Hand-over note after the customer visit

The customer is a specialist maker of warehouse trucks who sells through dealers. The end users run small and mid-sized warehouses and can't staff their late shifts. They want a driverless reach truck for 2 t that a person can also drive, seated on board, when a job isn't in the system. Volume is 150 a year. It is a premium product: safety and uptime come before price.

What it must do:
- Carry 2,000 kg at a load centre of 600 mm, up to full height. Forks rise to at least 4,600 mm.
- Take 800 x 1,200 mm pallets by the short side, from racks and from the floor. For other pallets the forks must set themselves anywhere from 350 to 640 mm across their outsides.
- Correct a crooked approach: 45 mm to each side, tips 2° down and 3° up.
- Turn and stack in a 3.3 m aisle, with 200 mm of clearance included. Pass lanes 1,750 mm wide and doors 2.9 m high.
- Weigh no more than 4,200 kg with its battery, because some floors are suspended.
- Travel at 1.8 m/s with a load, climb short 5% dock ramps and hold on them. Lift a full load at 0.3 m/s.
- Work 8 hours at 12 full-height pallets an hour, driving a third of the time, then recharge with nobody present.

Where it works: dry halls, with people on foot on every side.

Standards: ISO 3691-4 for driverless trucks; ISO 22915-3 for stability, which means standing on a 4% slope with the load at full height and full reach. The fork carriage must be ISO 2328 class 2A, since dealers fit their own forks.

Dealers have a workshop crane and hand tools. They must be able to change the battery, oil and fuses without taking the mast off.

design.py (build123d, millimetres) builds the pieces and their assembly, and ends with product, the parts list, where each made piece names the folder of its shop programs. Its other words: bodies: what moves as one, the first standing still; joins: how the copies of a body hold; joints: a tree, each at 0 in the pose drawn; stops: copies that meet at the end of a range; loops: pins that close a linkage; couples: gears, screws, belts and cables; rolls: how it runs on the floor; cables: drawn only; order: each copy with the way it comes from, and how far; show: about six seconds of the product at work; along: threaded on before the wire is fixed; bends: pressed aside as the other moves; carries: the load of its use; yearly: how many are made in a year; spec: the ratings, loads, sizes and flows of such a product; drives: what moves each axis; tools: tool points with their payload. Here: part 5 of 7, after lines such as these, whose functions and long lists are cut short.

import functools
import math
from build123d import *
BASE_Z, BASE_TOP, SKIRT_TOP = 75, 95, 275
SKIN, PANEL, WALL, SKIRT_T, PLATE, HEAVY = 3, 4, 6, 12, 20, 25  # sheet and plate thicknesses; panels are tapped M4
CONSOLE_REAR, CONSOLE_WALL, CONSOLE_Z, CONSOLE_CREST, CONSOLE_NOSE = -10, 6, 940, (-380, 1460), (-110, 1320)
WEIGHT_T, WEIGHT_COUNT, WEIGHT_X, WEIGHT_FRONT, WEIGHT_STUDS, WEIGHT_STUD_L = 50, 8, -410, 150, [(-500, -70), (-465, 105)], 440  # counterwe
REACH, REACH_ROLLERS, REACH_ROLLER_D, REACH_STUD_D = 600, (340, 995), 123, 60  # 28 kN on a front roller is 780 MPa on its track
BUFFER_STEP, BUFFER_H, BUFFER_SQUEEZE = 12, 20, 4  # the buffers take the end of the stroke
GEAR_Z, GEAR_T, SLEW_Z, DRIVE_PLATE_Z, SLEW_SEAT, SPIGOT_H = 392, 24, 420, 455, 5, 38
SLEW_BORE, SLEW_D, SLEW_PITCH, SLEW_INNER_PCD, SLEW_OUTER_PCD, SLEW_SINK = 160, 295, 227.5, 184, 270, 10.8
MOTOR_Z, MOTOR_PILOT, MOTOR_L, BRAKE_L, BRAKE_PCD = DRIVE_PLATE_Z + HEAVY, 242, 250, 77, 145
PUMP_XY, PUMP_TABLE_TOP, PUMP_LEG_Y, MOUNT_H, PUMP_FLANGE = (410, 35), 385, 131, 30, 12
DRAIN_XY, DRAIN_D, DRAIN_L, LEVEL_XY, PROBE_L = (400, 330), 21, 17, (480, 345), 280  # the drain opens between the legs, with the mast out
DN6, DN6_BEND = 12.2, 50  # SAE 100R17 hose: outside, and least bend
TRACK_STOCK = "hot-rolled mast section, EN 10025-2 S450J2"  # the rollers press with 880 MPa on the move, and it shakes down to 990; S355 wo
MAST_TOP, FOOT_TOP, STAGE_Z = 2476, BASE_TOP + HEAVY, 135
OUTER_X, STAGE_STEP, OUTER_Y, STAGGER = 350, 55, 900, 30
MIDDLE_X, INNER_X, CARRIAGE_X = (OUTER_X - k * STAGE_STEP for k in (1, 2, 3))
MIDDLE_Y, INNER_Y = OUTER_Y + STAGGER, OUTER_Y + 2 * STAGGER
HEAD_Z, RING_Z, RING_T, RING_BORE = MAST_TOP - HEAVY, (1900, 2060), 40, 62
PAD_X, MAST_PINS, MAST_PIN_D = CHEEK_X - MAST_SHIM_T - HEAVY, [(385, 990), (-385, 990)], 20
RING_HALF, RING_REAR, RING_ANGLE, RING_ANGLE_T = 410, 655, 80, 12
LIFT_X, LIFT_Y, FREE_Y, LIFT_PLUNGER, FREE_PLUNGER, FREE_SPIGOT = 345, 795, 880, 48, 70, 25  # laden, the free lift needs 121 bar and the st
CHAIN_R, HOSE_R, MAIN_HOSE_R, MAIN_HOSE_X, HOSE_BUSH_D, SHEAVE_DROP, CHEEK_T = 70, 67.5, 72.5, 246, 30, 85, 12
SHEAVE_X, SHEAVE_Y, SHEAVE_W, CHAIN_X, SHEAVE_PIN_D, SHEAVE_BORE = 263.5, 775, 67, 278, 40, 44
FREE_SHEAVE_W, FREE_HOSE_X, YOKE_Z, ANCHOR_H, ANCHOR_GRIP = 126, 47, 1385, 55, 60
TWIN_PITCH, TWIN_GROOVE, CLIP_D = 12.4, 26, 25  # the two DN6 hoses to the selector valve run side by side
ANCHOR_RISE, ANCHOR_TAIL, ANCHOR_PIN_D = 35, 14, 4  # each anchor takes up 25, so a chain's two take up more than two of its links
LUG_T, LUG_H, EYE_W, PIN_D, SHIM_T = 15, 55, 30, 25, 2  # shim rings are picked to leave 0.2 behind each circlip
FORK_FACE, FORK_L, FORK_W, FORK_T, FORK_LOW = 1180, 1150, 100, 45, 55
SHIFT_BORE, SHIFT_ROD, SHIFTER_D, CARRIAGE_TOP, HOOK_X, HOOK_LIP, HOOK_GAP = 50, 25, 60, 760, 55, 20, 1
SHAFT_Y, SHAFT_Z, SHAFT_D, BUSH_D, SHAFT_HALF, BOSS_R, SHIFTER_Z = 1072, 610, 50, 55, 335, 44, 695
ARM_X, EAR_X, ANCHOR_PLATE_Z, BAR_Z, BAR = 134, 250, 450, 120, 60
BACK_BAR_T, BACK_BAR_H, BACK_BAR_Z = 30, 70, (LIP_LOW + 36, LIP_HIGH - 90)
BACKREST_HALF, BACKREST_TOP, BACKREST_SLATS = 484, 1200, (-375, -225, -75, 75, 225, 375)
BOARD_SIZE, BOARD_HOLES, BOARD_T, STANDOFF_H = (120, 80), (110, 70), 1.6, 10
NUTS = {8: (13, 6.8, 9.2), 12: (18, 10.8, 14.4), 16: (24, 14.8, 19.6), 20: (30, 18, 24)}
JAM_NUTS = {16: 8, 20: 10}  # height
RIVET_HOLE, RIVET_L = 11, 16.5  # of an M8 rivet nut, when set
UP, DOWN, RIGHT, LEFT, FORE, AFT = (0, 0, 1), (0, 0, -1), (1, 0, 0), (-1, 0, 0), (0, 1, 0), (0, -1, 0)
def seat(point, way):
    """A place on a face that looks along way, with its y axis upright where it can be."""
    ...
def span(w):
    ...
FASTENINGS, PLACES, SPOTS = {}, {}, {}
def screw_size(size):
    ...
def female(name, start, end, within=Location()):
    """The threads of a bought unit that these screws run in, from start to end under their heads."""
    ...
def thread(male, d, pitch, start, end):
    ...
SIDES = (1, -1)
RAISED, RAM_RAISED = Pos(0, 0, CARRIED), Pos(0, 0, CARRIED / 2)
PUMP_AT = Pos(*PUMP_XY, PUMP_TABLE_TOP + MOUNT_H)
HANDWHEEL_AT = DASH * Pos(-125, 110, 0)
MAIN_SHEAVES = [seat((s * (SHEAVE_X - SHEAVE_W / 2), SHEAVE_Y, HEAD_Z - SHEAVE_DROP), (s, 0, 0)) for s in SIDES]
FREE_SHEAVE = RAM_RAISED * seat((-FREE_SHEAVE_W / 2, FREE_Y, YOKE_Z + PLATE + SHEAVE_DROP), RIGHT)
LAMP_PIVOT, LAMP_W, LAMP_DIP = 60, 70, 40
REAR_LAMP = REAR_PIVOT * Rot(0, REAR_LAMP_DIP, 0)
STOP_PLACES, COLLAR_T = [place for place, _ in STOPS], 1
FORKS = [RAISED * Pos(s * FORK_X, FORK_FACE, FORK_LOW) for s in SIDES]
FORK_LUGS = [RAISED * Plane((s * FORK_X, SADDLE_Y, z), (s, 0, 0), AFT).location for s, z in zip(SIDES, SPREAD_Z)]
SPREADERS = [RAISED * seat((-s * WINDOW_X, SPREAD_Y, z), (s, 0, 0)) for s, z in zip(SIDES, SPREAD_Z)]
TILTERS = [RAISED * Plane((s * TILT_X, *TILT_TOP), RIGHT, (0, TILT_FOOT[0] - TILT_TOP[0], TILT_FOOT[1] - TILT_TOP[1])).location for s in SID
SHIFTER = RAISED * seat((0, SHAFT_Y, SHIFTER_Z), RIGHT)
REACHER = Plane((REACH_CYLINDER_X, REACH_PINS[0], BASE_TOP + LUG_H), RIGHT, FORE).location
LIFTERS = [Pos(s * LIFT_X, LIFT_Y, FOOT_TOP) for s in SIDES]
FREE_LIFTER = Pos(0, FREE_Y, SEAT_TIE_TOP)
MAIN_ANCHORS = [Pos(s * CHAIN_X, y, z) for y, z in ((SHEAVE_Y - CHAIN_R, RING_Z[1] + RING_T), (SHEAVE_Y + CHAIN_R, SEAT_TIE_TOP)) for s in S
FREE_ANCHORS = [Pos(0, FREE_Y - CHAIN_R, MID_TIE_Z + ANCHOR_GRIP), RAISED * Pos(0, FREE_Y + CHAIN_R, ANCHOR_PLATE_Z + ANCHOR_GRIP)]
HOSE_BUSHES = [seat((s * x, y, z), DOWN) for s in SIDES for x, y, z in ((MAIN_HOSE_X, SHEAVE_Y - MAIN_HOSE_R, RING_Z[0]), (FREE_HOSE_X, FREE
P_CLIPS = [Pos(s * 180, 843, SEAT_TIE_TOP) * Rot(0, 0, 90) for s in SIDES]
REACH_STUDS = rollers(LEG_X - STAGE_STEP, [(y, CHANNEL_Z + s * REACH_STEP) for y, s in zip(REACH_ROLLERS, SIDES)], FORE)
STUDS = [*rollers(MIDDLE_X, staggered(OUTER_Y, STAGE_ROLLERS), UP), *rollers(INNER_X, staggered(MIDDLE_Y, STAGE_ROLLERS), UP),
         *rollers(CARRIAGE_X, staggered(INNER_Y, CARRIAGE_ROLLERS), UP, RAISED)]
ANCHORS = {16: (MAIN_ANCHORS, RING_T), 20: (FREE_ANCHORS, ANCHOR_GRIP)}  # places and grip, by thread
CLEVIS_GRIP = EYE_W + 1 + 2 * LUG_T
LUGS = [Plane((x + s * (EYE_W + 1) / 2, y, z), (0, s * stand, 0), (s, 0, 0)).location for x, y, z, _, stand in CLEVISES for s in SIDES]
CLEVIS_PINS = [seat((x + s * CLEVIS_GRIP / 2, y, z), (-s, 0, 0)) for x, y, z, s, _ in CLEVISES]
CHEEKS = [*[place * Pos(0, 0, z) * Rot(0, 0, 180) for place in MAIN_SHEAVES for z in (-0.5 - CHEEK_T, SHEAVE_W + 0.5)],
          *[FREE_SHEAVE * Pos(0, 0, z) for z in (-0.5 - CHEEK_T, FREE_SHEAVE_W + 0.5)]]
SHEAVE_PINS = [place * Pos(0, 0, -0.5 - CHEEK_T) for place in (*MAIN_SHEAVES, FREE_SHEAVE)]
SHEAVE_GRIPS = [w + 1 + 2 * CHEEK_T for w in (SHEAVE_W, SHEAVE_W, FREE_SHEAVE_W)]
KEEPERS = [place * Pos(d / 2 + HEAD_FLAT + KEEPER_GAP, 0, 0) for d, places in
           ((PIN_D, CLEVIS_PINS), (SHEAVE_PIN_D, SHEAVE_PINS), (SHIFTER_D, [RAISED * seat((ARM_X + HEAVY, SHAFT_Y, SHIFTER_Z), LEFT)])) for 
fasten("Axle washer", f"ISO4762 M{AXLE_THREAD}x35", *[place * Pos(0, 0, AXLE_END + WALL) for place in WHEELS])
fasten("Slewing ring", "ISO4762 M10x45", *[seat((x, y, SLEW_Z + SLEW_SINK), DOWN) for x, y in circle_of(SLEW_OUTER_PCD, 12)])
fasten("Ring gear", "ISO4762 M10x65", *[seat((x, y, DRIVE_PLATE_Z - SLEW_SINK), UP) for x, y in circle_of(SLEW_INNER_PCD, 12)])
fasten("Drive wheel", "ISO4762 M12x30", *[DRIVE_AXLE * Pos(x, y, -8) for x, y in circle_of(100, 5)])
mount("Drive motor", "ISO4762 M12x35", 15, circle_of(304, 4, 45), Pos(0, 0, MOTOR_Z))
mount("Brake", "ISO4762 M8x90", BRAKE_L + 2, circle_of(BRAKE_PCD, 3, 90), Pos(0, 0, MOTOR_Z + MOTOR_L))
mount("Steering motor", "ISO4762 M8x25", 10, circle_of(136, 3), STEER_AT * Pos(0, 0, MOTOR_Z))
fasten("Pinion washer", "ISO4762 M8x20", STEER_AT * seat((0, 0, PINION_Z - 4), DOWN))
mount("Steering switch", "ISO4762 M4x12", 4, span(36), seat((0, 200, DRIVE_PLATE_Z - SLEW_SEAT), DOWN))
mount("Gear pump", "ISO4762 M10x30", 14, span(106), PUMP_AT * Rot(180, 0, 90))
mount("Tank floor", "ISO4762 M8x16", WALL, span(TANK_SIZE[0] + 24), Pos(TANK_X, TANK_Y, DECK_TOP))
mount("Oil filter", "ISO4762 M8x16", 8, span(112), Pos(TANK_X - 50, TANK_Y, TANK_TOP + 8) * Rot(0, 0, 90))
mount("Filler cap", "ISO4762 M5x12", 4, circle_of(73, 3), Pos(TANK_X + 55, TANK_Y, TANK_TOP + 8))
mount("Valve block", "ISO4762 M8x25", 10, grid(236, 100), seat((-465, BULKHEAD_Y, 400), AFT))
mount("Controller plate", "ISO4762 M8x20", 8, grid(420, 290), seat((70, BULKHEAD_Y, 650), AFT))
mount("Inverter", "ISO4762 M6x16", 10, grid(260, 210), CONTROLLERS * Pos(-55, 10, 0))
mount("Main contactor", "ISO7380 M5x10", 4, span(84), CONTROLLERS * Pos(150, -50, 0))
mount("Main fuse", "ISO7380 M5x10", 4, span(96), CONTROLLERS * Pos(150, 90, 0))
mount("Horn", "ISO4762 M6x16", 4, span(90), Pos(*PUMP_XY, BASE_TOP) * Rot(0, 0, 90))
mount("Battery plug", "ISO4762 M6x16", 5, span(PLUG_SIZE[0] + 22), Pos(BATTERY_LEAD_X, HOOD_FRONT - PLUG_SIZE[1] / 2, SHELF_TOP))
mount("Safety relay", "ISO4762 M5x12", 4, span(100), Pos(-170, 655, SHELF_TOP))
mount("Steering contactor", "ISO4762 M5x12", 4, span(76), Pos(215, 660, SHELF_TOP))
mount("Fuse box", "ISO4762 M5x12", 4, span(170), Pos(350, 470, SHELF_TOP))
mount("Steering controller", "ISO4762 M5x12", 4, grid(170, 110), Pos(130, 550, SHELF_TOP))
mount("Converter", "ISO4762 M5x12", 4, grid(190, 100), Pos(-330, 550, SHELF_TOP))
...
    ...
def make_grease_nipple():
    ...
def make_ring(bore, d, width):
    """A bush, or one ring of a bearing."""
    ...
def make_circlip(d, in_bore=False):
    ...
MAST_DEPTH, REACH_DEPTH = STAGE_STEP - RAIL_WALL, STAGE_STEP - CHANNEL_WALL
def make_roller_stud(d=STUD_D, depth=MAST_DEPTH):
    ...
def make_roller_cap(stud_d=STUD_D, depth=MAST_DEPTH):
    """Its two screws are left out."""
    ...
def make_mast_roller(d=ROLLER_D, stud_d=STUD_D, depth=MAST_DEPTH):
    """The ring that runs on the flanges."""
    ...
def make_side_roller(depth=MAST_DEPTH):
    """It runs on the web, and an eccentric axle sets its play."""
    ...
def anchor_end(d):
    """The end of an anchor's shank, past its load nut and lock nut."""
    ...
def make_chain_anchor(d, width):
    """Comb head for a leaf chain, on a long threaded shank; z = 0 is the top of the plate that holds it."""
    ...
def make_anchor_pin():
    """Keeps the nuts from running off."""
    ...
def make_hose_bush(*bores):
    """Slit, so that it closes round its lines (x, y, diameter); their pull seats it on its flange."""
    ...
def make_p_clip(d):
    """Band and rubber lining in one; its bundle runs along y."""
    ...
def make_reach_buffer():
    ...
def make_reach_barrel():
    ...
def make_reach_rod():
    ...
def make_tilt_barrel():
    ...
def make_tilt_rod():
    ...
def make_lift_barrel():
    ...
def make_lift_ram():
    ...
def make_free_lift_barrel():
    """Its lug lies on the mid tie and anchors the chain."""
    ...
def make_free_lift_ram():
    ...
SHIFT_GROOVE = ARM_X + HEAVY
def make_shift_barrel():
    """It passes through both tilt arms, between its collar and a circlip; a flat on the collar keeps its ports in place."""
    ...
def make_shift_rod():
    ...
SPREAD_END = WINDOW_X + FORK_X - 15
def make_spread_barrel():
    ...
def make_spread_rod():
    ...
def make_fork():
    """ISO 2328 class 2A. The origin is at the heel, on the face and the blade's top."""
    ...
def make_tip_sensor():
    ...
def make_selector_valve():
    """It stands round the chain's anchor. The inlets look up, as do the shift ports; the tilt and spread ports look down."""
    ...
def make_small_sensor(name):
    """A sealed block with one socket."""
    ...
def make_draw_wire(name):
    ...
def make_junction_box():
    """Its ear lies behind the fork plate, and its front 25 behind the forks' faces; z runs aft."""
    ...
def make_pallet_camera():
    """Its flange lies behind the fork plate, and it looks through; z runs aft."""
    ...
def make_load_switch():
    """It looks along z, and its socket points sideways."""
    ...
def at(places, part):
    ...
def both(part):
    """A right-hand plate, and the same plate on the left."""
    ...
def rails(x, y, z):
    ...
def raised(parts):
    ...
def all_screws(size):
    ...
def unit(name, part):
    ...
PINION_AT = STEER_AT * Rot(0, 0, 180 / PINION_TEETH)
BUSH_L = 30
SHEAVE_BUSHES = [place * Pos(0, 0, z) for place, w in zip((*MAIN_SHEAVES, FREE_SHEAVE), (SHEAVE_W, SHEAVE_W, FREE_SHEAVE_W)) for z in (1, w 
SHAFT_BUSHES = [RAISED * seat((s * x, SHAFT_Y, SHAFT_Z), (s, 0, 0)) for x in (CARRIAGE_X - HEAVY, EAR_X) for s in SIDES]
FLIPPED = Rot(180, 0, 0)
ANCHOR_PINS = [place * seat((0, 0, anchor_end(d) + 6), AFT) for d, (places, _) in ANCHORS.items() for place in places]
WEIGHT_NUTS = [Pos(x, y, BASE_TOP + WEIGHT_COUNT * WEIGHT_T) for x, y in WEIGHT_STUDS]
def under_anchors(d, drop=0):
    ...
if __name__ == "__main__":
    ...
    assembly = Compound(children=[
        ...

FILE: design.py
        *at([Pos(x, y, BASE_TOP) for x, y in MAST_PINS], make_mast_pin()),  # Mast pin
        *both(make_mast_shim()),  # Mast shim
        *at(REACH_STUDS, make_roller_stud(REACH_STUD_D, REACH_DEPTH)),  # Reach stud
        *at(REACH_STUDS, make_mast_roller(REACH_ROLLER_D, REACH_STUD_D, REACH_DEPTH)),  # Reach roller
        *at(REACH_STUDS, make_roller_cap(REACH_STUD_D, REACH_DEPTH)),  # Reach roller cap
        *at(REACH_STUDS, make_side_roller(REACH_DEPTH)),  # Reach side roller
        *at(STUDS, make_roller_stud()),  # Roller stud
        *at(STUDS, make_mast_roller()),  # Mast roller
        *at(STUDS, make_roller_cap()),  # Roller cap
        *at(STUDS, make_side_roller()),  # Side roller
        *at(LUGS, make_clevis_lug()),  # Clevis lug
        *at(KEEPERS, make_pin_keeper()),  # Pin keeper
        *at(CLEVIS_PINS, make_clevis_pin()),  # Clevis pin
        *at([place * Pos(0, 0, CLEVIS_GRIP) for place in CLEVIS_PINS], make_ring(PIN_D, 35, SHIM_T)),  # Clevis shim
        *at([place * Pos(0, 0, CLEVIS_GRIP + SHIM_T + 0.15) for place in CLEVIS_PINS], make_circlip(PIN_D)),  # Clevis circlip
        REACHER * make_reach_barrel(),  # Reach barrel-1
        REACHER * make_reach_rod(),  # Reach rod-1
        *at([place * Pos(BUFFER_STEP, 0, 0) * FLIPPED for place in PLACES["Channel stop"]], make_reach_buffer()),  # Reach buffer
        *unit("Reach encoder", make_draw_wire("Reach encoder")),  # Reach encoder
        make_mast_foot(),  # Mast foot-1
        *both(make_mast_pad()),  # Mast pad
        make_mast_brace(),  # Mast brace-1
        *both(make_mast_gusset()),  # Mast gusset
        *at(rails(OUTER_X, OUTER_Y, FOOT_TOP), make_outer_rail()),  # Outer rail
        *both(make_rail_strip()),  # Rail strip
        *at([Pos(0, 0, z) for z in RING_Z], make_mast_ring()),  # Mast ring
        *at([Pos(s * (RING_HALF - 30), RING_REAR + 10, RING_Z[0] + RING_T) * Rot(0, 0, 90 * (s > 0)) for s in SIDES], make_ring_spacer()),  # Ring spacer
        *at(LIFTERS, make_lift_barrel()),  # Lift barrel
        *at(LIFTERS, make_lift_ram()),  # Lift ram
        *unit("Lift encoder", make_draw_wire("Lift encoder")),  # Lift encoder
        *unit("Stage switch", make_small_sensor("Stage switch")),  # Stage switch
        *at(rails(MIDDLE_X, MIDDLE_Y, STAGE_Z), make_middle_rail()),  # Middle rail
        make_middle_tie(),  # Middle tie-1
        make_mast_head(),  # Mast head-1
        make_head_band(),  # Head band-1
        *at(CHEEKS, make_sheave_cheek()),  # Sheave cheek
        *at(MAIN_SHEAVES, make_main_sheave()),  # Main sheave
        FREE_SHEAVE * make_free_sheave(),  # Free sheave-1
        *at(SHEAVE_BUSHES, make_ring(SHEAVE_PIN_D, SHEAVE_BORE, BUSH_L)),  # Sheave bush
        *at(SHEAVE_PINS[:2], make_main_sheave_pin()),  # Main sheave pin
        SHEAVE_PINS[2] * make_free_sheave_pin(),  # Free sheave pin-1
        *at([place * Pos(0, 0, grip) for place, grip in zip(SHEAVE_PINS, SHEAVE_GRIPS)], make_ring(SHEAVE_PIN_D, 50, SHIM_T)),  # Sheave shim
        *at([place * Pos(0, 0, grip + SHIM_T + 0.15) for place, grip in zip(SHEAVE_PINS, SHEAVE_GRIPS)], make_circlip(SHEAVE_PIN_D)),  # Sheave circlip
        *at(MAIN_ANCHORS, make_chain_anchor(16, 32)),  # Main chain anchor
        *at(MAIN_ANCHORS, make_plain_nut(16, JAM_NUTS[16])),  # Jam nut M16
        *at(under_anchors(16), make_plain_nut(16, NUTS[16][1])),  # Load nut M16
        *at(under_anchors(16, NUTS[16][1]) + WEIGHT_NUTS, make_nut(16)),  # Nut M16
        *at(FREE_ANCHORS, make_chain_anchor(20, 60)),  # Free chain anchor
        *at(FREE_ANCHORS, make_plain_nut(20, JAM_NUTS[20])),  # Jam nut M20
        *at(under_anchors(20), make_plain_nut(20, NUTS[20][1])),  # Load nut M20
        *at(under_anchors(20, NUTS[20][1]), make_nut(20)),  # Nut M20
        *at(ANCHOR_PINS, make_anchor_pin()),  # Anchor pin
        *at(rails(INNER_X, INNER_Y, STAGE_Z), make_inner_rail()),  # Inner rail
        make_seat_tie(),  # Seat tie-1
        make_mid_tie(),  # Mid tie-1
        make_top_tie(),  # Top tie-1
        *both(make_carriage_stop()),  # Carriage stop
        *at(HOSE_BUSHES[:2], make_hose_bush(*[(x, -0.4, DN6 - 0.2) for x, _ in span(TWIN_PITCH)])),  # Twin hose bush
        HOSE_BUSHES[2] * make_hose_bush((-5, 1.5, 16), (6.5, -0.5, 7)),  # Lift hose bush-1
        HOSE_BUSHES[3] * make_hose_bush((0, -3, 7)),  # Cable bush-1
        *at(P_CLIPS, make_p_clip(CLIP_D)),  # P-clip D25
        FREE_LIFTER * make_free_lift_barrel(),  # Free lift barrel-1
        RAM_RAISED * FREE_LIFTER * make_free_lift_ram(),  # Free lift ram-1
        RAM_RAISED * make_yoke_plate(),  # Yoke plate-1
        RAM_RAISED * Pos(0, FREE_Y, YOKE_Z + PLATE + SHEAVE_DROP) * make_chain_keeper(),  # Chain keeper-1
        *raised(both(make_carriage_side())),  # Carriage side
        *raised(at([Pos(0, 945, 135), Pos(0, 980, 675)], make_carriage_tie())),  # Carriage tie
        RAISED * make_anchor_plate(),  # Anchor plate-1
        *unit("Selector valve", make_selector_valve()),  # Selector valve
        *at(SHAFT_BUSHES, make_ring(SHAFT_D, BUSH_D, HEAVY)),  # Shaft bush
        *at(TILTERS, make_tilt_barrel()),  # Tilt barrel
        *at(TILTERS, make_tilt_rod()),  # Tilt rod
        *raised(both(make_tilt_arm())),  # Tilt arm
        RAISED * make_pressure_bar(),  # Pressure bar-1
        *unit("Slide pad", make_slide_pad()),  # Slide pad
        *raised(at(NIPPLES, make_grease_nipple())),  # Grease nipple
        RAISED * seat((0, SHAFT_Y, SHAFT_Z), RIGHT) * make_tilt_shaft(),  # Tilt shaft-1
        SHIFTER * make_shift_barrel(),  # Shift barrel-1
        SHIFTER * make_shift_rod(),  # Shift rod-1

        SHIFTER * Pos(0, 0, -SHIFT_GROOVE - SHIM_T) * make_ring(SHIFTER_D, 75, SHIM_T),  # Shift shim-1
        SHIFTER * Pos(0, 0, -SHIFT_GROOVE - SHIM_T - 2.05) * make_circlip(SHIFTER_D),  # Shift circlip-1
        RAISED * make_fork_plate(),  # Fork plate-1
        *raised(at([Pos(0, 0, z) for z in BACK_BAR_Z], make_back_bar())),  # Back bar
        *raised(both(make_shift_ear())),  # Shift ear
        *raised(both(make_lower_hook())),  # Lower hook
        RAISED * make_switch_bracket(),  # Switch bracket-1
        *raised(both(make_side_rib())),  # Side rib
        *at(SPREADERS, make_spread_barrel()),  # Spread barrel
        *at(SPREADERS, make_spread_rod()),  # Spread rod
        *at(FORKS, make_fork()),  # Fork
        *at(FORK_LUGS, make_fork_lug()),  # Fork lug
        *unit("Fork catch", make_fork_catch()),  # Fork catch
        *at([place * seat((0, FORK_L, -14), FORE) for place in FORKS], make_tip_sensor()),  # Tip sensor
        RAISED * make_backrest_bar(),  # Backrest bar-1
        RAISED * make_backrest_hoop(),  # Backrest hoop-1
        *raised(at([Pos(x, 0, 0) for x in BACKREST_SLATS], make_backrest_slat())),  # Backrest slat
        *unit("Junction box", make_junction_box()),  # Junction box
        *unit("Pallet camera", make_pallet_camera()),  # Pallet camera
        *unit("Load switch", make_load_switch()),  # Load switch
        *unit("Tilt sensor", make_small_sensor("Tilt sensor")),  # Tilt sensor
        *all_screws("ISO10642 M6x20"),  # Countersunk screw M6x20
        *all_screws("ISO4026 M10x20"),  # Set screw M10x20
        *all_screws("ISO4762 M3x6"),  # Cap screw M3x6
        *all_screws("ISO4762 M4x12"),  # Cap screw M4x12
        *all_screws("ISO4762 M4x16"),  # Cap screw M4x16
        *all_screws("ISO4762 M4x35"),  # Cap screw M4x35
        *all_screws("ISO4762 M5x12"),  # Cap screw M5x12
        *all_screws("ISO4762 M5x20"),  # Cap screw M5x20
        *all_screws("ISO4762 M6x16"),  # Cap screw M6x16
        *all_screws("ISO4762 M8x16"),  # Cap screw M8x16
        *all_screws("ISO4762 M8x20"),  # Cap screw M8x20
        *all_screws("ISO4762 M8x25"),  # Cap screw M8x25
        *all_screws("ISO4762 M8x50"),  # Cap screw M8x50
        *all_screws("ISO4762 M8x90"),  # Cap screw M8x90
        *all_screws("ISO4762 M10x30"),  # Cap screw M10x30
        *all_screws("ISO4762 M10x40"),  # Cap screw M10x40
        *all_screws("ISO4762 M10x45"),  # Cap screw M10x45
        *all_screws("ISO4762 M10x50"),  # Cap screw M10x50
        *all_screws("ISO4762 M10x65"),  # Cap screw M10x65
        *all_screws("ISO4762 M12x30"),  # Cap screw M12x30
        *all_screws("ISO4762 M12x35"),  # Cap screw M12x35
        *all_screws("ISO4762 M12x40"),  # Cap screw M12x40
        *all_screws("ISO4762 M12x45"),  # Cap screw M12x45
        *all_screws("ISO4762 M16x35"),  # Cap screw M16x35
        *all_screws("ISO4762 M16x45"),  # Cap screw M16x45
        *all_screws("ISO4762 M16x70"),  # Cap screw M16x70
        *all_screws("ISO4762 M20x50"),  # Cap screw M20x50
        *all_screws("ISO7380 M4x8"),  # Button screw M4x8
        *all_screws("ISO7380 M4x20"),  # Button screw M4x20
        *all_screws("ISO7380 M5x8"),  # Button screw M5x8
        *all_screws("ISO7380 M5x10"),  # Button screw M5x10
        *all_screws("ISO7380 M5x12"),  # Button screw M5x12
        *all_screws("ISO7380 M6x12"),  # Button screw M6x12
        *all_screws("ISO7380 M6x16"),  # Button screw M6x16
        *all_screws("ISO7380 M8x25"),  # Button screw M8x25
        *all_screws("ISO7380 M8x30"),  # Button screw M8x30
        *all_screws("ISO7380 M8x40"),  # Button screw M8x40
    ])


# ---------------------------------------------------------------- product
DARK, GREY, TEAL, BLACK = "#2e3032 paint", "#55585b paint", "#45bfb8 paint", "#1c1c1d plastic"
S235, S355 = "mild steel S235", "structural steel S355"
SCREW_NAMES = {"ISO4762": "Cap screw", "ISO7380": "Button screw", "ISO10642": "Countersunk screw", "ISO4026": "Set screw"}


def made(material, finish, names, **more):
    return {name: {"folder": name.lower().replace(" ", "_"), "material": material, "finish": finish, **more} for name in names.split(", ")}


def bought(what, finish, grams, material="steel", **more):
    return {"bought": what, "finish": finish, "grams": grams, "material": material, **more}


def screw_name(size):
    standard, rest = size.split()
    return f"{SCREW_NAMES[standard]} {rest}"


def screws(*names):
    """The copies that these fastenings use."""
    found = []
    for name in names:
        size, places = FASTENINGS[name]
        earlier = list(FASTENINGS)[:list(FASTENINGS).index(name)]
        first = sum(len(FASTENINGS[other][1]) for other in earlier if FASTENINGS[other][0] == size)
        found += [f"{screw_name(size)}-{first + k + 1}" for k in range(len(places))]
    return found


def each(text):
    """Copies from a list such as "Skirt, Leg 1-2, Clevis lug 3": a name alone is its first copy."""
    found = []
    for item in text.split(", "):
        name, _, last = item.rpartition(" ")
        numbers = last.split("-") if last.replace("-", "").isdigit() else None
        found += [f"{name}-{k}" for k in range(int(numbers[0]), int(numbers[-1]) + 1)] if numbers else [f"{item}-1"]
    return found


def joined(how, first, others):
    return [[each(first)[0], other, how] for other in each(others)]


def paired(how, firsts, seconds):
    return [[a, b, how] for a, b in zip(each(firsts), each(seconds))]


def way_of(place, sign=1):
    return [round(sign * v, 5) for v in Plane(place).z_dir]


def put(copies, way=None, travel=120):
    return {"put": each(copies) if copies[0] != "@" else [copies], **({"from": list(way), "travel": travel} if way else {})}


def led(copies, *moves):
    """In by several straight moves, given from its place outward."""
    return {"put": each(copies) if copies[0] != "@" else [copies], "path": [list(move) for move in moves]}


def along(name, places, first=1, travel=60, sign=1, then=()):
    """One copy at each place, each coming in along its own z axis; then: its further moves, outward."""
    ways = {}
    for k, place in enumerate(places):
        ways.setdefault(tuple(way_of(place, sign)), []).append(f"{name}-{first + k}")
    if then:
        return [{"put": copies, "path": [[travel * v for v in way], *map(list, then)]} for way, copies in ways.items()]
    return [{"put": copies, "from": list(way), "travel": travel} for way, copies in ways.items()]


def rollers_on(names, places, first=1):
    """Rollers are taken apart for welding: the studs go on first, then the rings, then the caps with their side rollers."""
    studs, rings, caps, sides = (along(name, places, first) for name in names.split(", "))
    return [*studs, *rings, *[{**cap, "put": cap["put"] + side["put"]} for cap, side in zip(caps, sides)]]


def anchored(name, d, k, *moves):
    """Chain anchor k comes in by these moves, with its jam nut on; load nut, lock nut and pin follow under the plate."""
    pin = k if d == 16 else k + len(MAIN_ANCHORS)
    return [group(f"anchor {pin}", put(f"{name} {k}"), put(f"Jam nut M{d} {k}", DOWN, 140)), led(f"@anchor {pin}", *moves),
            put(f"Load nut M{d} {k}", DOWN, 65), put(f"Nut M{d} {k}", DOWN, 45), put(f"Anchor pin {pin}", AFT, 35)]


def keepers(first, last):
    return along("Pin keeper", KEEPERS[first - 1:last], first, 20, -1)


def retained(kind, places, first, travel=15, then=()):
    """A pin's shim ring, then its circlip."""
    return [step for part in ("shim", "circlip") for step in along(f"{kind} {part}", places, first, travel, then=then)]


def stop_on(k):
    way = way_of(STOP_PLACES[k - 1])
    return [put(f"Stop collar {k}", way, 30), put(f"Emergency stop {k}", way, 30)]


def screwed(name, *then, start=0, end=None, past=5):
    size, places = FASTENINGS[name]
    return along(screw_name(size), places[start:end], int(screws(name)[start].rpartition("-")[2]), screw_size(size)[1] + past, then=then)


def fitted(*names, travel=60, then=()):
    """Each unit, then its screws."""
    return [step for name in names for step in (*along(name, PLACES[name], 1, travel, then=then), *screwed(name, *then))]


def group(name, *steps):
    return {"group": name, "steps": list(steps)}


GEARBOX = "swivelling helical bevel gearbox 17.96:1, 1,500 N m, 3.7 l of 85W/90"
DRIVE_MOTOR, BRAKE = "three-phase traction motor 48 V 7 kW 2000 rpm", "spring-applied holding brake 80 N m, 24 V 50 W, bore 30, 165 x 77"
STEERING_MOTOR = "three-phase steering motor 48 V 0.6 kW, geared 25.83:1, with absolute encoder"
SLEWING_RING, WHEEL_BEARINGS = "sealed crossed roller bearing 160 x 295 x 35, both rings counterbored, static 173 kN", "sealed ball bearing 6311-2RS, 55 x 120 x 29, static 45 kN"
REACH_CYLINDER, TILT_CYLINDER = "hydraulic cylinder 50/30 x 600, eye ends for 25 mm pins, 180 bar", "hydraulic cylinder 55/28 x 26, eye ends for 25 mm pins, 180 bar"
LIFT_CYLINDER, FREE_CYLINDER = "hydraulic plunger cylinder 48 x 1710 with burst valve, 200 bar", "hydraulic plunger cylinder 70 x 840 with burst valve, 200 bar"
SHIFT_CYLINDER, SPREAD_CYLINDER = "hydraulic cylinder 50/25 x 100 with position sensor, 180 bar", "hydraulic cylinder 32/20 x 197, both ports at the gland, with position sensor, 180 bar"
SCANNER, PEDAL, STEERING_SENSOR = "3D navigation laser scanner 24 V 12 W", "electronic floor pedal 5 V with return springs", "steering sensor 5 V with 6002 bearing and friction brake"
MAST_ROLLER = "sealed combined roller bearing 88.8 on a weld-on stud 45, with adjustable side roller, static 139 kN"
REACH_ROLLER = "sealed combined roller bearing 123 on a weld-on stud 60, with adjustable side roller, static 184 kN"
BATTERY_PLUG = "battery connector DIN 43589, 640 A, with pull handle and pilot contacts for CAN"
LOW_SCANNER = bought("safety laser scanner 24 V 4 W, 270 degrees", BLACK, 180, "plastic")
STEM = {"threads": [thread(True, 22, 1, (0, 0, 0), (0, 0, -18))]}
STUD_M12 = {"threads": [thread(True, 12, 1.75, (0, 0, 0), (0, 0, -22))]}
LAMP_THREADS = {"threads": [thread(False, 6, 1, (0, s * LAMP_W / 2, 0), (0, s * (LAMP_W / 2 - 12), 0)) for s in SIDES]}

PIECES = {
    **made(S355, DARK, "Base plate, Leg, Leg cap, Axle plate, Stub axle, Cross member, Deck, Bulkhead, Right web, Left web, Drive plate, "
           "Reach floor, Reach cheek, Clevis lug, Mast foot, Mast pad, Mast brace, Mast gusset, Rail strip, Mast ring, Ring spacer, "
           "Middle tie, Mast head, Sheave cheek, Seat tie, Mid tie, Top tie, Yoke plate, Carriage side, Carriage tie, Anchor plate, Tilt arm, Pressure bar, "
           "Fork plate, Back bar, Shift ear, Side rib, Channel stop, Fork lug, Fork catch, Backrest bar, Carriage stop, Lower hook, Scanner guard, Console post, Console arm"),
    **made(S355, DARK, "Reach channel, Outer rail, Middle rail, Inner rail", stock=TRACK_STOCK),  # ordered in S450J2, and sawn
    **made(S235, DARK, "Skirt, Fender, Pump leg, Pump table, Counterweight, Shelf, Ledge, Sill strip, Pillar, Pillar backing, Right wall, Left wall, Rear post, "
           "Clamp post, Knee stay, Cabinet, Cabinet floor, Roof band, Roof beam, Roof plate, Scanner post, Scanner platform, Lamp bracket, Hood, Hood front, Hood back, Door, "
           "Motor cover, Seat plate, Floor plate, Knee panel, Tank floor, Tank shell, Tank lid, Head band, Backrest hoop, Backrest slat, "
           "Post strip, Post flange, Side panel, Tank baffle, Chain guide, Chain keeper, Pin keeper, Screen tab, Projector ear, Pedal plate, Tank hatch, Switch bracket, Side hood"),
    **made(S235, GREY, "Armrest, Battery floor, Battery side, Battery end, Battery lid, Battery bearer, Battery guide"),
    **made(S235, TEAL, "Right shell, Left shell"),
    **made(S235, "zinc steel", "Axle washer, Pinion washer, Gear shim, Clamp cover, Mast shim"),
    **made(S235, "steel", "Axle spacer, Hub spacer"),
    **made("steel C45", "blackened steel", "Main sheave, Free sheave"),
    **made("alloy steel 42CrMo4", "blackened steel", "Ring gear, Steering pinion, Clevis pin, Main sheave pin, Free sheave pin"),
    **made("alloy steel 42CrMo4", "chrome", "Tilt shaft"),
    **made("cast iron", GREY, "Wheel hub"),
    **made("phosphor bronze", "bronze", "Slide pad"),
    **made("aluminium 6061-T6", "aluminium", "Controller plate, Sill tread"),
    **made("HDPE", "#3a3c3e plastic", "Console"),
    **made("PA12", "#2e3032 plastic", "Scanner hood"),
    **made("acetal (POM)", BLACK, "Hose clamp, Tube clamp, Slide strip"),
    **made("rubber", "#4a4b4c rubber", "Floor mat"),
    **made("FR4", "green", "Output board"),
    **{screw_name(size): {"bought": size, "finish": "blackened steel"} for size, _ in FASTENINGS.values()},
    **{f"Nut M{d}": {"bought": f"ISO7040 M{d}"} for d in NUTS},
    **{f"Load nut M{d}": {"bought": f"ISO4032 M{d}"} for d in ANCHORS},  # class 10
    **{f"Jam nut M{d}": {"bought": f"ISO4035 M{d}"} for d in ANCHORS},
    "Anchor pin": bought("spring pin ISO 8752 4 x 28", "blackened spring steel", 2, "spring steel"),
    "Weight stud": bought("threaded rod DIN 976 M16 x 440, class 8.8", "zinc steel", 590, threads=[thread(True, 16, 2, (0, 0, 0), (0, 0, WEIGHT_STUD_L))]),
    "Mast pin": bought("locating pin 20 with lead-in cone and M12 stud", "blackened steel", 100, threads=[thread(True, 12, 1.75, (0, 0, 0), (0, 0, -16))]),
    "Grease nipple": bought("grease nipple DIN 71412 A M6", "zinc steel", 3, threads=[thread(True, 6, 1, (0, 0, 0), (0, 0, -5.5))]),
    **{f"{kind} shim": bought(f"shim rings DIN 988 {size}, a pack of about 2", "steel", grams)
       for kind, size, grams in (("Clevis", "25 x 35", 7), ("Sheave", "40 x 50", 11), ("Shift", "60 x 75", 25))},
    "Mast screen": bought("toughened safety glass 6, cut and drilled to size", "clear", 11000, "glass"),
    "Glass bush": bought("flanged bush 8.4 x 14 for glass, flange 30", BLACK, 3, "nylon"),
    "Rivet nut M8": bought("blind rivet nut M8, reduced head, sheet 4-6.5, steel", "zinc steel", 6, set=True,
                           threads=[thread(False, 8, 1.25, (0, 0, -CONSOLE_WALL - 1.5), (0, 0, -RIVET_L))]),
    "P-clip D25": bought("rubber-lined steel P-clip 25, band 12 wide, M5", "zinc steel", 12),
    "Twin hose bush": bought("slit clamping bush 30, bores 12 and 12", "black rubber", 15, "rubber"),
    "Lift hose bush": bought("slit clamping bush 30, bores 16 and 7", "black rubber", 16, "rubber"),
    "Cable bush": bought("slit clamping bush 30, bore 7", "black rubber", 22, "rubber"),
    "Tank socket": bought("weld-on half socket G 1 1/4", DARK, 110),
    "Drain socket": bought("weld-on half socket G 1/2", DARK, 35, threads=[thread(False, DRAIN_D, 1.814, (0, 0, DRAIN_L), (0, 0, 0))]),
    "Drain plug": bought("magnetic drain plug DIN 908 G 1/2 with NBR seal", "zinc steel", 45, threads=[thread(True, DRAIN_D, 1.814, (0, 0, 0), (0, 0, -14))]),
    "Level sensor": bought("capacitive oil level sensor 24 V, probe 280, M16 with NBR seal", "steel", 180, "stainless steel", threads=[thread(True, 16, 2, (0, 0, 0), (0, 0, -12))]),
    "Standoff": bought("male-female hexagon standoff M3 x 10 + 4", "brass", 2, "brass",
                       threads=[thread(True, 3, 0.5, (0, 0, 0), (0, 0, -PANEL)), thread(False, 3, 0.5, (0, 0, STANDOFF_H), (0, 0, STANDOFF_H - 7))]),
    "Hub circlip": bought("bore circlip DIN 472 120 x 4, groove 124 x 4.15", "blackened spring steel", 77, "spring steel"),
    "Clevis circlip": bought("shaft circlip DIN 471 25 x 1.2, groove 23.9 x 1.3", "blackened spring steel", 2, "spring steel"),
    "Sheave circlip": bought("shaft circlip DIN 471 40 x 1.75, groove 37.5 x 1.85", "blackened spring steel", 6, "spring steel"),
    "Shift circlip": bought("shaft circlip DIN 471 60 x 2, groove 57 x 2.15", "blackened spring steel", 13, "spring steel"),
    "Sheave bush": bought("wrapped composite bush 40 x 44 x 30", "bronze", 60, "bronze"),
    "Shaft bush": bought("wrapped composite bush 50 x 55 x 25", "bronze", 80, "bronze"),
    "Wheel bearing inner ring": bought(WHEEL_BEARINGS, "ground steel", 500, "bearing steel"),
    "Wheel bearing outer ring": bought(WHEEL_BEARINGS, "ground steel", 870, "bearing steel"),
    "Load tyre": bought("polyurethane tread 340 x 115, bonded to the hub, 3,200 kg", "#c89b62 plastic", 3800, "polyurethane"),
    "Roller stud": bought(MAST_ROLLER, "steel", 220),
    "Roller cap": bought(MAST_ROLLER, "steel", 150),
    "Mast roller": bought(MAST_ROLLER, "ground steel", 950, "bearing steel"),
    "Side roller": bought(MAST_ROLLER, "ground steel", 70, "bearing steel"),
    "Reach stud": bought(REACH_ROLLER, "steel", 520),
    "Reach roller cap": bought(REACH_ROLLER, "steel", 210),
    "Reach roller": bought(REACH_ROLLER, "ground steel", 2050, "bearing steel"),
    "Reach side roller": bought(REACH_ROLLER, "ground steel", 70, "bearing steel"),
    "Slewing outer ring": bought(SLEWING_RING, "ground steel", 6546, "bearing steel"),
    "Slewing inner ring": bought(SLEWING_RING, "ground steel", 4854, "bearing steel"),
    "Gearbox housing": bought(GEARBOX, "#26282a paint", 26000, "ductile iron", threads=female("Ring gear", DRIVE_PLATE_Z - SLEW_SINK - GEAR_Z, 67)),
    "Gearbox input": bought(GEARBOX, "ground steel", 800),
    "Gearbox layshaft": bought(GEARBOX, "ground steel", 2700),
    "Gearbox output": bought(GEARBOX, "ground steel", 5500, threads=female("Drive wheel", 12, 34)),
    "Drive wheel": bought("polyurethane drive wheel 343 x 114 on a steel rim, 5 bolts", "#c8793a plastic", 21000, "polyurethane"),
    "Drive motor stator": bought(DRIVE_MOTOR, "#1d1e20 paint", 29000, threads=female("Brake", BRAKE_L + 2, BRAKE_L + 18, PLACES["Drive motor"][0])),
    "Drive motor rotor": bought(DRIVE_MOTOR, "ground steel", 15000),
    "Brake body": bought(BRAKE, "zinc steel", 6960),
    "Brake disc": bought(BRAKE, "blackened steel", 578),
    "Motor encoder": bought("two-channel safety encoder 24 V, hollow shaft 12", "aluminium", 250, "aluminium"),
    "Steering motor case": bought(STEERING_MOTOR, "aluminium", 9500, "aluminium"),
    "Steering motor shaft": bought(STEERING_MOTOR, "ground steel", 1000, threads=female("Pinion washer", 4.5, 26, PINION_AT * Pos(0, 0, MOTOR_Z))),
    "Steering switch": bought("inductive proximity switch 24 V", "#e0a020 plastic", 60, "plastic"),
    "Rubber mount": bought("rubber buffer mount 40 x 30, two M8 studs", "black rubber", 93, "rubber",
                           threads=[thread(True, 8, 1.25, (0, 0, 0), (0, 0, -23)), thread(True, 8, 1.25, (0, 0, MOUNT_H), (0, 0, MOUNT_H + 23))]),
    **{f"Grommet D{bore}": bought(f"push-in cable grommet, bore {bore}", "black rubber", bore // 4, "rubber") for bore in GROMMETS},
    "Reach buffer": bought("rubber buffer 30 x 20, M8 stud", "black rubber", 28, "rubber", threads=[thread(True, 8, 1.25, (0, 0, 0), (0, 0, -10))]),
    "Pump motor": bought("three-phase pump motor 48 V 15 kW with speed sensor", "#1d1e20 paint", 55000, threads=female("Gear pump", 14, 34, PUMP_AT)),
    "Gear pump": bought("hydraulic gear pump 16 ml, 200 bar, SAE A", "aluminium", 4200, "aluminium"),
    "Oil filter": bought("tank-top return filter with down tube, 60 l/min", "aluminium", 2000, "aluminium"),
    "Filler cap": bought("oil filler with breather and dipstick", "#d02a20 plastic", 210, "plastic"),
    "Valve block": bought("three-section proportional valve block 24 V with lock valves, lowering regulator and hand lowering valve, relief 175 bar", "zinc steel", 14200,
                          threads=[thread(False, 14, 1.5, (*PRESSURE_SPOT, VALVE_PORT_H), (*PRESSURE_SPOT, VALVE_PORT_H - 14))]),
    "Pressure sensor": bought("pressure sensor 250 bar, 24 V, two channels, M14 x 1.5", "steel", 90, "stainless steel", threads=[thread(True, 14, 1.5, (0, 0, 0), (0, 0, -12))]),
    "Selector valve": bought("solenoid selector valve 24 V with lock valves, for tilt, shift and spread, 250 bar, ports M12 x 1.5", "zinc steel", 5600),
    "Inverter": bought("dual inverter 48 V, traction 350 A and pump 450 A, CAN, with a precharge circuit on its key input", BLACK, 6000, "aluminium"),
    "Main contactor": bought("contactor 48 V 600 A with mirror contact, coil 24 V", BLACK, 1300, "plastic"),
    "Main fuse": bought("fuse 425 A in its holder", "#d8d2c0 plastic", 200, "plastic"),
    "Horn": bought("horn 24 V 36 W", "zinc steel", 300),
    "Battery plug": bought(BATTERY_PLUG, BLACK, 900, "plastic"),
    "Battery socket": bought(BATTERY_PLUG, BLACK, 1000, "plastic"),
    "Safety relay": bought("safety relay 24 V 16 A, two force-guided contacts in series", "#e8c020 plastic", 250, "plastic"),
    "Steering contactor": bought("contactor 48 V 80 A with mirror contact, coil 24 V", BLACK, 350, "plastic"),
    "Fuse box": bought("48 V distribution box with a 300 A charging contactor, a key relay and fuses of 250, 50, 20 and 10 A", BLACK, 1600, "plastic"),
    "Steering controller": bought("steering controller 48 V 45 A, CAN", BLACK, 1100, "aluminium"),
    "Converter": bought("isolated converter 48 V to 24 V, 600 W", "aluminium", 1500, "aluminium"),
    "Fan": bought("fan 120 x 25, 24 V 4 W", BLACK, 160, "plastic"),
    "Battery module": bought("lithium iron phosphate module 16 V 450 Ah with thermistors", "#2f5f9e plastic", 80000, "aluminium"),
    "Battery manager": bought("battery management and protection unit 48 V 600 A, 900 A for 30 s, CAN", "aluminium", 5000, "aluminium"),
    "Computer": bought("fanless industrial computer 24 V 60 W", "aluminium", 2200, "aluminium"),
    "Safety controller": bought("safety controller 24 V, two channels, with fused terminals", "#e8c020 plastic", 600, "plastic"),
    "Network switch": bought("Ethernet switch 24 V, 8 ports", "#30507a paint", 400, "aluminium"),
    "Inertial sensor": bought("inertial sensor 24 V, CAN", "#d06a20 paint", 90, "aluminium"),
    "Screen": bought("touch screen 7 inch, 24 V 8 W", "#23262e plastic", 800, "plastic"),
    "Speaker": bought("panel speaker 24 V 5 W", "#3a3c3e plastic", 200, "plastic"),
    "Door handle": bought("bow handle 104", "#3a3c3e plastic", 40, "plastic"),
    "Service port": bought("panel socket, USB and Ethernet", BLACK, 40, "plastic"),
    "Emergency stop": bought("emergency stop button 22 mm, twist release", "#d8202a plastic", 45, "plastic", **STEM),
    "Stop collar": bought("yellow backing plate 60 for a 22 mm emergency stop", "#f0c818 plastic", 3, "plastic"),
    "Stop button": bought("push button 22 mm, red", "#d8404a plastic", 25, "plastic", **STEM),
    "Start button": bought("push button 22 mm, green", "#30a070 plastic", 25, "plastic", **STEM),
    "Reset button": bought("push button 22 mm, black", BLACK, 25, "plastic", **STEM),
    "Selector": bought("key selector switch 22 mm", BLACK, 40, "plastic", **STEM),
    "Pendant socket": bought("panel socket 22 mm for the hand pendant", "aluminium", 40, "aluminium", **STEM),
    "Contact block": bought("22 mm collar with two-pole contact block, 24 V", BLACK, 30, "plastic", threads=[thread(False, 22, 1, (0, 0, -PANEL), (0, 0, -20))]),
    "Navigation scanner": bought(SCANNER, DARK, 1600, "aluminium"),
    "Scanner head": bought(SCANNER, "#8e4a52 plastic", 500, "plastic"),
    "Radio box": bought("Wi-Fi and 5G client 24 V 15 W in its enclosure", DARK, 2800, "aluminium"),
    "Aerial": bought("whip aerial, M12 stud", BLACK, 70, "plastic", **STUD_M12),
    "Box aerial": bought("5G aerial in a flanged case", DARK, 450, "plastic"),
    "Beacon": bought("amber flashing beacon 24 V 6 W", "#f5a623 plastic", 280, "plastic"),
    "Indicator": bought("green indicator lamp 24 V 2 W, M12 stud", "#86c83c plastic", 90, "plastic", **STUD_M12),
    "Line projector": bought("red line lamp 24 V 12 W", "#b02030 paint", 380, "aluminium", **LAMP_THREADS),
    "Spot lamp": bought("red spot lamp 24 V 10 W", "#b02030 paint", 380, "aluminium", **LAMP_THREADS),
    "Obstacle camera": bought("3D obstacle camera 24 V 8 W", DARK, 450, "aluminium", **LAMP_THREADS),
    "Rear projector": bought("red line lamp 24 V 18 W, on side pivots", "#d02848 paint", 450, "aluminium", threads=female("Rear projector", PANEL, PANEL + 12, REAR_LAMP)),
    "Sounder": bought("voice sounder 24 V 15 W", "#2e3032 plastic", 700, "plastic"),
    "Rear scanner": LOW_SCANNER,
    "Side scanner": LOW_SCANNER,
    "Front scanner": LOW_SCANNER,
    "Charging plate": bought("two-pole charging contact plate 300 A", BLACK, 1800, "plastic"),
    "Edge rail": bought("aluminium mounting rail 24 x 11 for a contact edge, bent and drilled to order", "aluminium", 1400, "aluminium"),
    "Contact edge": bought("safety contact edge 30 x 50 with snap-in foot, cut to length", "#232425 rubber", 3800, "rubber"),
    "Seat": bought("vinyl forklift seat on 200 mm slides, with seat switch", "#222324 plastic", 12000, "vinyl", threads=female("Seat", WALL, 24, SEAT_AT)),
    "Display": bought("truck display 24 V, CAN", "#101114 plastic", 250, "plastic"),
    "Lever module": bought("four fingertip levers, direction rocker and horn button 5 V in one module", BLACK, 450, "plastic"),
    "Handwheel": bought("disc handwheel 200 with spinner knob, bore 15 with a flat", "#2e3032 plastic", 480, "plastic"),
    "Steering sensor": bought(STEERING_SENSOR, BLACK, 250, "aluminium"),
    "Steering sensor shaft": bought(STEERING_SENSOR, "ground steel", 80, threads=female("Handwheel", 6, 20, HANDWHEEL_AT)),
    "Pedal": bought(PEDAL, BLACK, 400, "aluminium"),
    "Pedal tread": bought(PEDAL, BLACK, 200, "aluminium"),
    "Presence switch": bought("presence foot switch 24 V", BLACK, 300, "plastic"),
    "Reach encoder": bought("draw-wire encoder 1 m, 24 V, CAN", "aluminium", 400, "aluminium"),
    "Lift encoder": bought("draw-wire encoder 6 m, 24 V, CAN", "aluminium", 600, "aluminium"),
    "Stage switch": bought("inductive safety switch 24 V", "#e0a020 plastic", 90, "plastic"),
    "Reach barrel": bought(REACH_CYLINDER, DARK, 6500),
    "Reach rod": bought(REACH_CYLINDER, "chrome", 4300),
    "Lift barrel": bought(LIFT_CYLINDER, DARK, 14000, threads=[thread(False, 12, 1.75, (0, 0, 0), (0, 0, 20))]),
    "Lift ram": bought(LIFT_CYLINDER, "chrome", 30000, threads=[thread(False, 16, 2, (0, 0, HEAD_Z - FOOT_TOP), (0, 0, HEAD_Z - FOOT_TOP - 28))]),
    "Free lift barrel": bought(FREE_CYLINDER, DARK, 17500),
    "Free lift ram": bought(FREE_CYLINDER, "chrome", 28000, threads=female("Yoke", PLATE, 34, FREE_LIFTER)),
    "Tilt barrel": bought(TILT_CYLINDER, DARK, 1800),
    "Tilt rod": bought(TILT_CYLINDER, "chrome", 1000),
    "Shift barrel": bought(SHIFT_CYLINDER, DARK, 4600),
    "Shift rod": bought(SHIFT_CYLINDER, "chrome", 1150, threads=[thread(False, 12, 1.75, (0, 0, EAR_X), (0, 0, EAR_X - 26))]),

    "Spread barrel": bought(SPREAD_CYLINDER, DARK, 2200, threads=[thread(False, 12, 1.75, (0, 0, 0), (0, 0, 20))]),
    "Spread rod": bought(SPREAD_CYLINDER, "chrome", 850, threads=[thread(False, 10, 1.5, (0, 0, SPREAD_END), (0, 0, SPREAD_END - 20))]),
    "Main chain anchor": bought("adjusting anchor bolt M16 for leaf chain LH1244", "blackened steel", 420, threads=[thread(True, 16, 2, (0, 0, ANCHOR_RISE), (0, 0, anchor_end(16)))]),
    "Free chain anchor": bought("adjusting anchor bolt M20 for leaf chain LH1288", "blackened steel", 800, threads=[thread(True, 20, 2.5, (0, 0, ANCHOR_RISE), (0, 0, anchor_end(20)))]),
    "Fork": bought("forged fork ISO 2328 class 2A, 1150 x 100 x 45, bored for a tip sensor", GREY, 56000, "alloy steel 42CrMo4", threads=[
        thread(False, 12, 1, (0, FORK_L - 6, -14), (0, FORK_L - 45, -14))]),
    "Tip sensor": bought("photoelectric sensor M12 with collar, 24 V", "brass", 30, "brass", threads=[thread(True, 12, 1, (0, 0, -6), (0, 0, -42))]),
    "Junction box": bought("steel junction box with CAN input and output module, 24 V", DARK, 3800),
    "Pallet camera": bought("3D pallet camera 24 V 8 W", BLACK, 400, "aluminium"),
    "Load switch": bought("photoelectric load presence switch 24 V with background suppression, set 20 past the fork faces", "#e0a020 plastic", 90, "plastic"),
    "Tilt sensor": bought("inclination sensor 24 V, CAN", BLACK, 90, "plastic"),
}


def roller_units(numbers):
    return each(f"Roller stud {numbers}, Mast roller {numbers}, Roller cap {numbers}, Side roller {numbers}")


def anchor_nuts(d, numbers):
    return each(f"Jam nut M{d} {numbers}, Load nut M{d} {numbers}, Nut M{d} {numbers}")


BODIES = {  # each mast roller is listed with the body that carries its stud, though it turns there
    "frame": each("Base plate"),
    "swivel": each("Gearbox housing, Slewing inner ring, Ring gear, Gear shim") + screws("Ring gear"),
    "drive wheel": each("Gearbox output, Drive wheel") + screws("Drive wheel"),
    "layshaft": each("Gearbox layshaft"),
    "drive rotor": each("Drive motor rotor, Gearbox input, Brake disc"),
    "steering pinion": each("Steering motor shaft, Steering pinion, Pinion washer") + screws("Pinion washer"),
    "right wheel": each("Wheel hub, Load tyre, Wheel bearing outer ring 1-2, Hub spacer, Hub circlip"),
    "left wheel": each("Wheel hub 2, Load tyre 2, Wheel bearing outer ring 3-4, Hub spacer 2, Hub circlip 2"),
    "handwheel": each("Handwheel, Steering sensor shaft") + screws("Handwheel"),
    "brake pedal": each("Pedal tread"),
    "speed pedal": each("Pedal tread 2"),
    "reach barrel": each("Reach barrel"),
    "reach rod": each("Reach rod"),
    "outer mast": each("Reach floor, Reach cheek 1-2, Reach stud 1-4, Reach roller 1-4, Reach roller cap 1-4, Reach side roller 1-4, "
                       "Clevis lug 3-4, Clevis pin 2, Clevis shim 2, Clevis circlip 2, "
                       "Mast pin 1-2, Mast shim 1-2, Mast foot, Mast pad 1-2, Mast brace, Mast gusset 1-2, Outer rail 1-2, Rail strip 1-2, Mast ring 1-2, Ring spacer 1-2, "
                       "Pin keeper 2, Lift barrel 1-2, Lift encoder, Stage switch, Main chain anchor 1-2, Anchor pin 1-2, "
                       "Chain guide 1-2, Clamp post 2, Hose clamp 3-6, Clamp cover 2-3, Twin hose bush, Lift hose bush")
    + anchor_nuts(16, "1-2") + screws("Mast", "Lift barrel", "Lift encoder", "Stage switch") + screws("Hose clamp")[2:6],
    "middle mast": each("Middle rail 1-2, Middle tie, Mast head, Head band, Sheave cheek 1-4, Main sheave pin 1-2, Sheave shim 1-2, Sheave circlip 1-2, Pin keeper 7-8, Lift ram 1-2")
    + roller_units("1-4") + screws("Mast head", "Lift ram"),
    "right sheave": each("Main sheave, Sheave bush 1-2"),
    "left sheave": each("Main sheave 2, Sheave bush 3-4"),
    "inner mast": each("Inner rail 1-2, Seat tie, Mid tie, Top tie, Carriage stop 1-2, Free lift barrel, Main chain anchor 3-4, Free chain anchor, Anchor pin 3-5, "
                       "Twin hose bush 2, Cable bush, P-clip D25 1-2")
    + roller_units("5-8") + anchor_nuts(16, "3-4") + anchor_nuts(20, "1") + screws("Free lift barrel", "P-clip"),
    "free ram": each("Free lift ram, Yoke plate, Sheave cheek 5-6, Chain keeper, Free sheave pin, Sheave shim 3, Sheave circlip 3, Pin keeper 9") + screws("Yoke"),
    "free sheave": each("Free sheave, Sheave bush 5-6"),
    "carriage": each("Carriage side 1-2, Carriage tie 1-2, Anchor plate, Clevis lug 5-8, Clevis pin 3-4, Clevis shim 3-4, Clevis circlip 3-4, Shaft bush 1-2, "
                     "Pin keeper 3-4, Free chain anchor 2, Anchor pin 6, Selector valve") + roller_units("9-14") + anchor_nuts(20, "2") + screws("Selector valve"),
    "right tilt barrel": each("Tilt barrel"),
    "left tilt barrel": each("Tilt barrel 2"),
    "right tilt rod": each("Tilt rod"),
    "left tilt rod": each("Tilt rod 2"),
    "tilt frame": each("Tilt arm 1-2, Pressure bar, Clevis lug 9-12, Clevis pin 5-6, Clevis shim 5-6, Clevis circlip 5-6, Slide pad 1-2, Grease nipple 1-2, "
                       "Tilt shaft, Shift barrel, Shift shim, Shift circlip, Pin keeper 5-6, Pin keeper 10") + screws("Shaft", "Slide pad"),
    "fork plate": each("Fork plate, Back bar 1-2, Lower hook 1-2, Switch bracket, Shift ear 1-2, Shaft bush 3-4, Shift rod, Side rib 1-2, Spread barrel 1-2, "
                       "Backrest bar, Backrest hoop, Backrest slat 1-6, "
                       "Junction box, Pallet camera, Load switch, Tilt sensor") + screws("Shift rod", "Spread barrel", "Backrest", "Junction box", "Pallet camera",
                               "Load switch", "Tilt sensor"),
    "right fork": each("Fork, Fork lug, Fork catch, Spread rod, Tip sensor") + screws("Fork catch")[:2] + screws("Fork clamp")[:1] + screws("Spread rod")[:1],
    "left fork": each("Fork 2, Fork lug 2, Fork catch 2, Spread rod 2, Tip sensor 2") + screws("Fork catch")[2:] + screws("Fork clamp")[1:] + screws("Spread rod")[1:],
}

JOINS = [  # the welds are MIG fillets, made in jigs
    *joined("weld", "Base plate", "Skirt, Leg 1-2, Cross member, Right web, Left web, Pump leg 1-2, Rear post, Clevis lug 1-2"),
    *joined("weld", "Pump table", "Pump leg 1-2"),
    *paired("weld", "Leg 1-2, Leg 1-2", "Leg cap 1-2, Reach channel 1-2"),
    *paired("weld", "Axle plate 1-2, Axle plate 1-2, Axle plate 1-2, Axle plate 1-2", "Leg cap 1-2, Reach channel 1-2, Fender 1-2, Stub axle 1-2"),
    *joined("weld", "Cross member", "Leg 1-2, Deck"),
    *paired("weld", "Channel stop, Channel stop, Channel stop 2, Channel stop 2", "Scanner guard 1-4"),
    *joined("weld", "Bulkhead", "Leg 1-2, Deck, Right web, Left web, Drive plate, Shelf, Ledge 3, Right wall, Left wall, Armrest, Screen tab 1-2"),
    *joined("weld", "Console post", "Shelf, Console arm"),
    *joined("weld", "Drive plate", "Right web, Left web"),
    *joined("weld", "Skirt", "Leg 1-2, Sill strip, Pillar"),
    *joined("weld", "Left wall", "Ledge, Sill strip"),
    *joined("weld", "Knee panel", "Knee stay"),
    *joined("weld", "Pillar", "Right wall, Pillar backing, Roof band"),
    *joined("weld", "Right wall", "Cabinet, Ledge 2"),
    *joined("weld", "Cabinet", "Cabinet floor"),
    *joined("weld", "Roof band", "Roof beam, Roof plate, Right wall, Projector ear 1-2"),
    *joined("weld", "Roof plate", "Rear post, Post flange, Lamp bracket 1-4, Screen tab 3-4"),
    *joined("weld", "Rear post", "Post strip"),
    *joined("weld", "Scanner post", "Post flange, Scanner platform"),
    *joined("weld", "Hood", "Hood front, Hood back"),
    *joined("weld", "Motor cover", "Seat plate"),
    *joined("weld", "Tank shell", "Tank floor, Tank lid, Tank socket"),
    *joined("weld", "Tank floor", "Tank baffle, Drain socket"),
    *paired("weld", "Deck, Reach floor", "Clamp post 1-2"),
    *joined("weld", "Battery floor", "Battery side 1-2, Battery end 1-2, Battery bearer 1-2, Battery guide 1-2"),
    *paired("weld", "Battery side 1-2, Battery side 2, Battery side", "Battery end 1-2, Battery end 1-2"),
    *joined("weld", "Reach floor", "Reach cheek 1-2, Clevis lug 3-4, Chain guide 1-2"),
    *joined("weld", "Reach cheek", "Reach stud 1-2"),
    *joined("weld", "Reach cheek 2", "Reach stud 3-4"),
    *[[holder, f"Roller stud-{2 * k + n}", "weld"] for k, holder in enumerate(each("Middle rail 1-2, Inner rail 1-2")) for n in (1, 2)],
    *joined("weld", "Carriage side", "Roller stud 9-11, Carriage tie 1-2, Anchor plate"),
    *joined("weld", "Carriage side 2", "Roller stud 12-14, Carriage tie 1-2, Anchor plate"),
    *joined("weld", "Mast foot", "Outer rail 1-2, Mast pad 1-2, Mast brace"),
    *joined("weld", "Mast brace", "Mast pad 1-2"),
    *paired("weld", "Outer rail 1-2, Outer rail 1-2, Mast pad 1-2", "Rail strip 1-2, Mast gusset 1-2, Mast gusset 1-2"),
    *joined("weld", "Mast ring", "Outer rail 1-2, Ring spacer 1-2"),
    *joined("weld", "Mast ring 2", "Outer rail 1-2, Ring spacer 1-2"),
    *joined("weld", "Middle tie", "Middle rail 1-2"),
    *joined("weld", "Mast head", "Head band, Sheave cheek 1-4"),
    *joined("weld", "Inner rail", "Seat tie, Mid tie, Top tie"),
    *joined("weld", "Inner rail 2", "Seat tie, Mid tie, Top tie"),
    *joined("weld", "Yoke plate", "Sheave cheek 5-6"),
    *joined("weld", "Chain keeper", "Sheave cheek 5-6"),
    *joined("weld", "Top tie", "Carriage stop 1-2"),
    *joined("weld", "Anchor plate", "Clevis lug 5-8"),
    *joined("weld", "Pressure bar", "Tilt arm 1-2, Clevis lug 9-12"),
    *joined("weld", "Fork plate", "Back bar 1-2, Shift ear 1-2, Side rib 1-2"),
    *joined("weld", "Back bar", "Side rib 1-2, Lower hook 1-2"),
    *joined("weld", "Switch bracket", "Lower hook 1-2"),
    *joined("weld", "Back bar 2", "Side rib 1-2, Shift ear 1-2"),
    *joined("weld", "Backrest bar", "Backrest hoop, Backrest slat 1-6"),
    *joined("weld", "Backrest hoop", "Backrest slat 1-6"),
    *paired("weld", "Clevis lug 2-3, Clevis lug 6-7, Clevis lug 10-11, Sheave cheek, Sheave cheek 3, Sheave cheek 5, Tilt arm", "Pin keeper 1-10"),
    *paired("press", "Main chain anchor 1-4, Free chain anchor 1-2", "Anchor pin 1-6"),
    *paired("glue", "Wheel hub 1-2", "Load tyre 1-2"),  # a wheel maker casts each tread onto its primed hub
    *joined("press", "Wheel hub", "Wheel bearing outer ring 1-2"),
    *joined("press", "Wheel hub 2", "Wheel bearing outer ring 3-4"),
    *joined("press", "Main sheave", "Sheave bush 1-2"),
    *joined("press", "Main sheave 2", "Sheave bush 3-4"),
    *joined("press", "Free sheave", "Sheave bush 5-6"),
    *paired("press", "Carriage side 1-2, Shift ear 1-2", "Shaft bush 1-4"),
    *paired("snap", "Hub circlip 1-2, Clevis circlip 1-6, Sheave circlip 1-3, Shift circlip",
            "Wheel hub 1-2, Clevis pin 1-6, Main sheave pin 1-2, Free sheave pin, Shift barrel"),
    *joined("press", "Roof plate", "Grommet D14 1-5, Grommet D26 1-3"),
    *joined("press", "Battery side 2", "Grommet D14 6, Grommet D18 4-5"),
    *joined("press", "Floor plate", "Grommet D18 3, Grommet D26 4"),
    *joined("press", "Pedal plate", "Grommet D18 1-2"),
    *joined("press", "Roof band", "Grommet D14 7"),
    *joined("press", "Cabinet", "Grommet D42 1-2"),
    *joined("press", "Mast ring", "Twin hose bush, Lift hose bush"),
    *joined("press", "Mid tie", "Twin hose bush 2, Cable bush"),
    *joined("stake", "Console", "Rivet nut M8 1-4"),  # a rivet nut is upset by pulling its thread
    *joined("glue", "Floor plate", "Floor mat"),
    *joined("snap", "Contact edge", "Edge rail"),
]


def hinge(name, on, moves, point, axis, **more):
    return {"name": name, "type": "hinge", "on": on, "moves": moves, "at": tuple(point), "axis": tuple(axis), **more}


def slide(name, on, moves, point, axis, low, high):
    return {"name": name, "type": "slide", "on": on, "moves": moves, "at": tuple(point), "axis": tuple(axis), "range": [low, high]}


HANDS = ("right", "left")
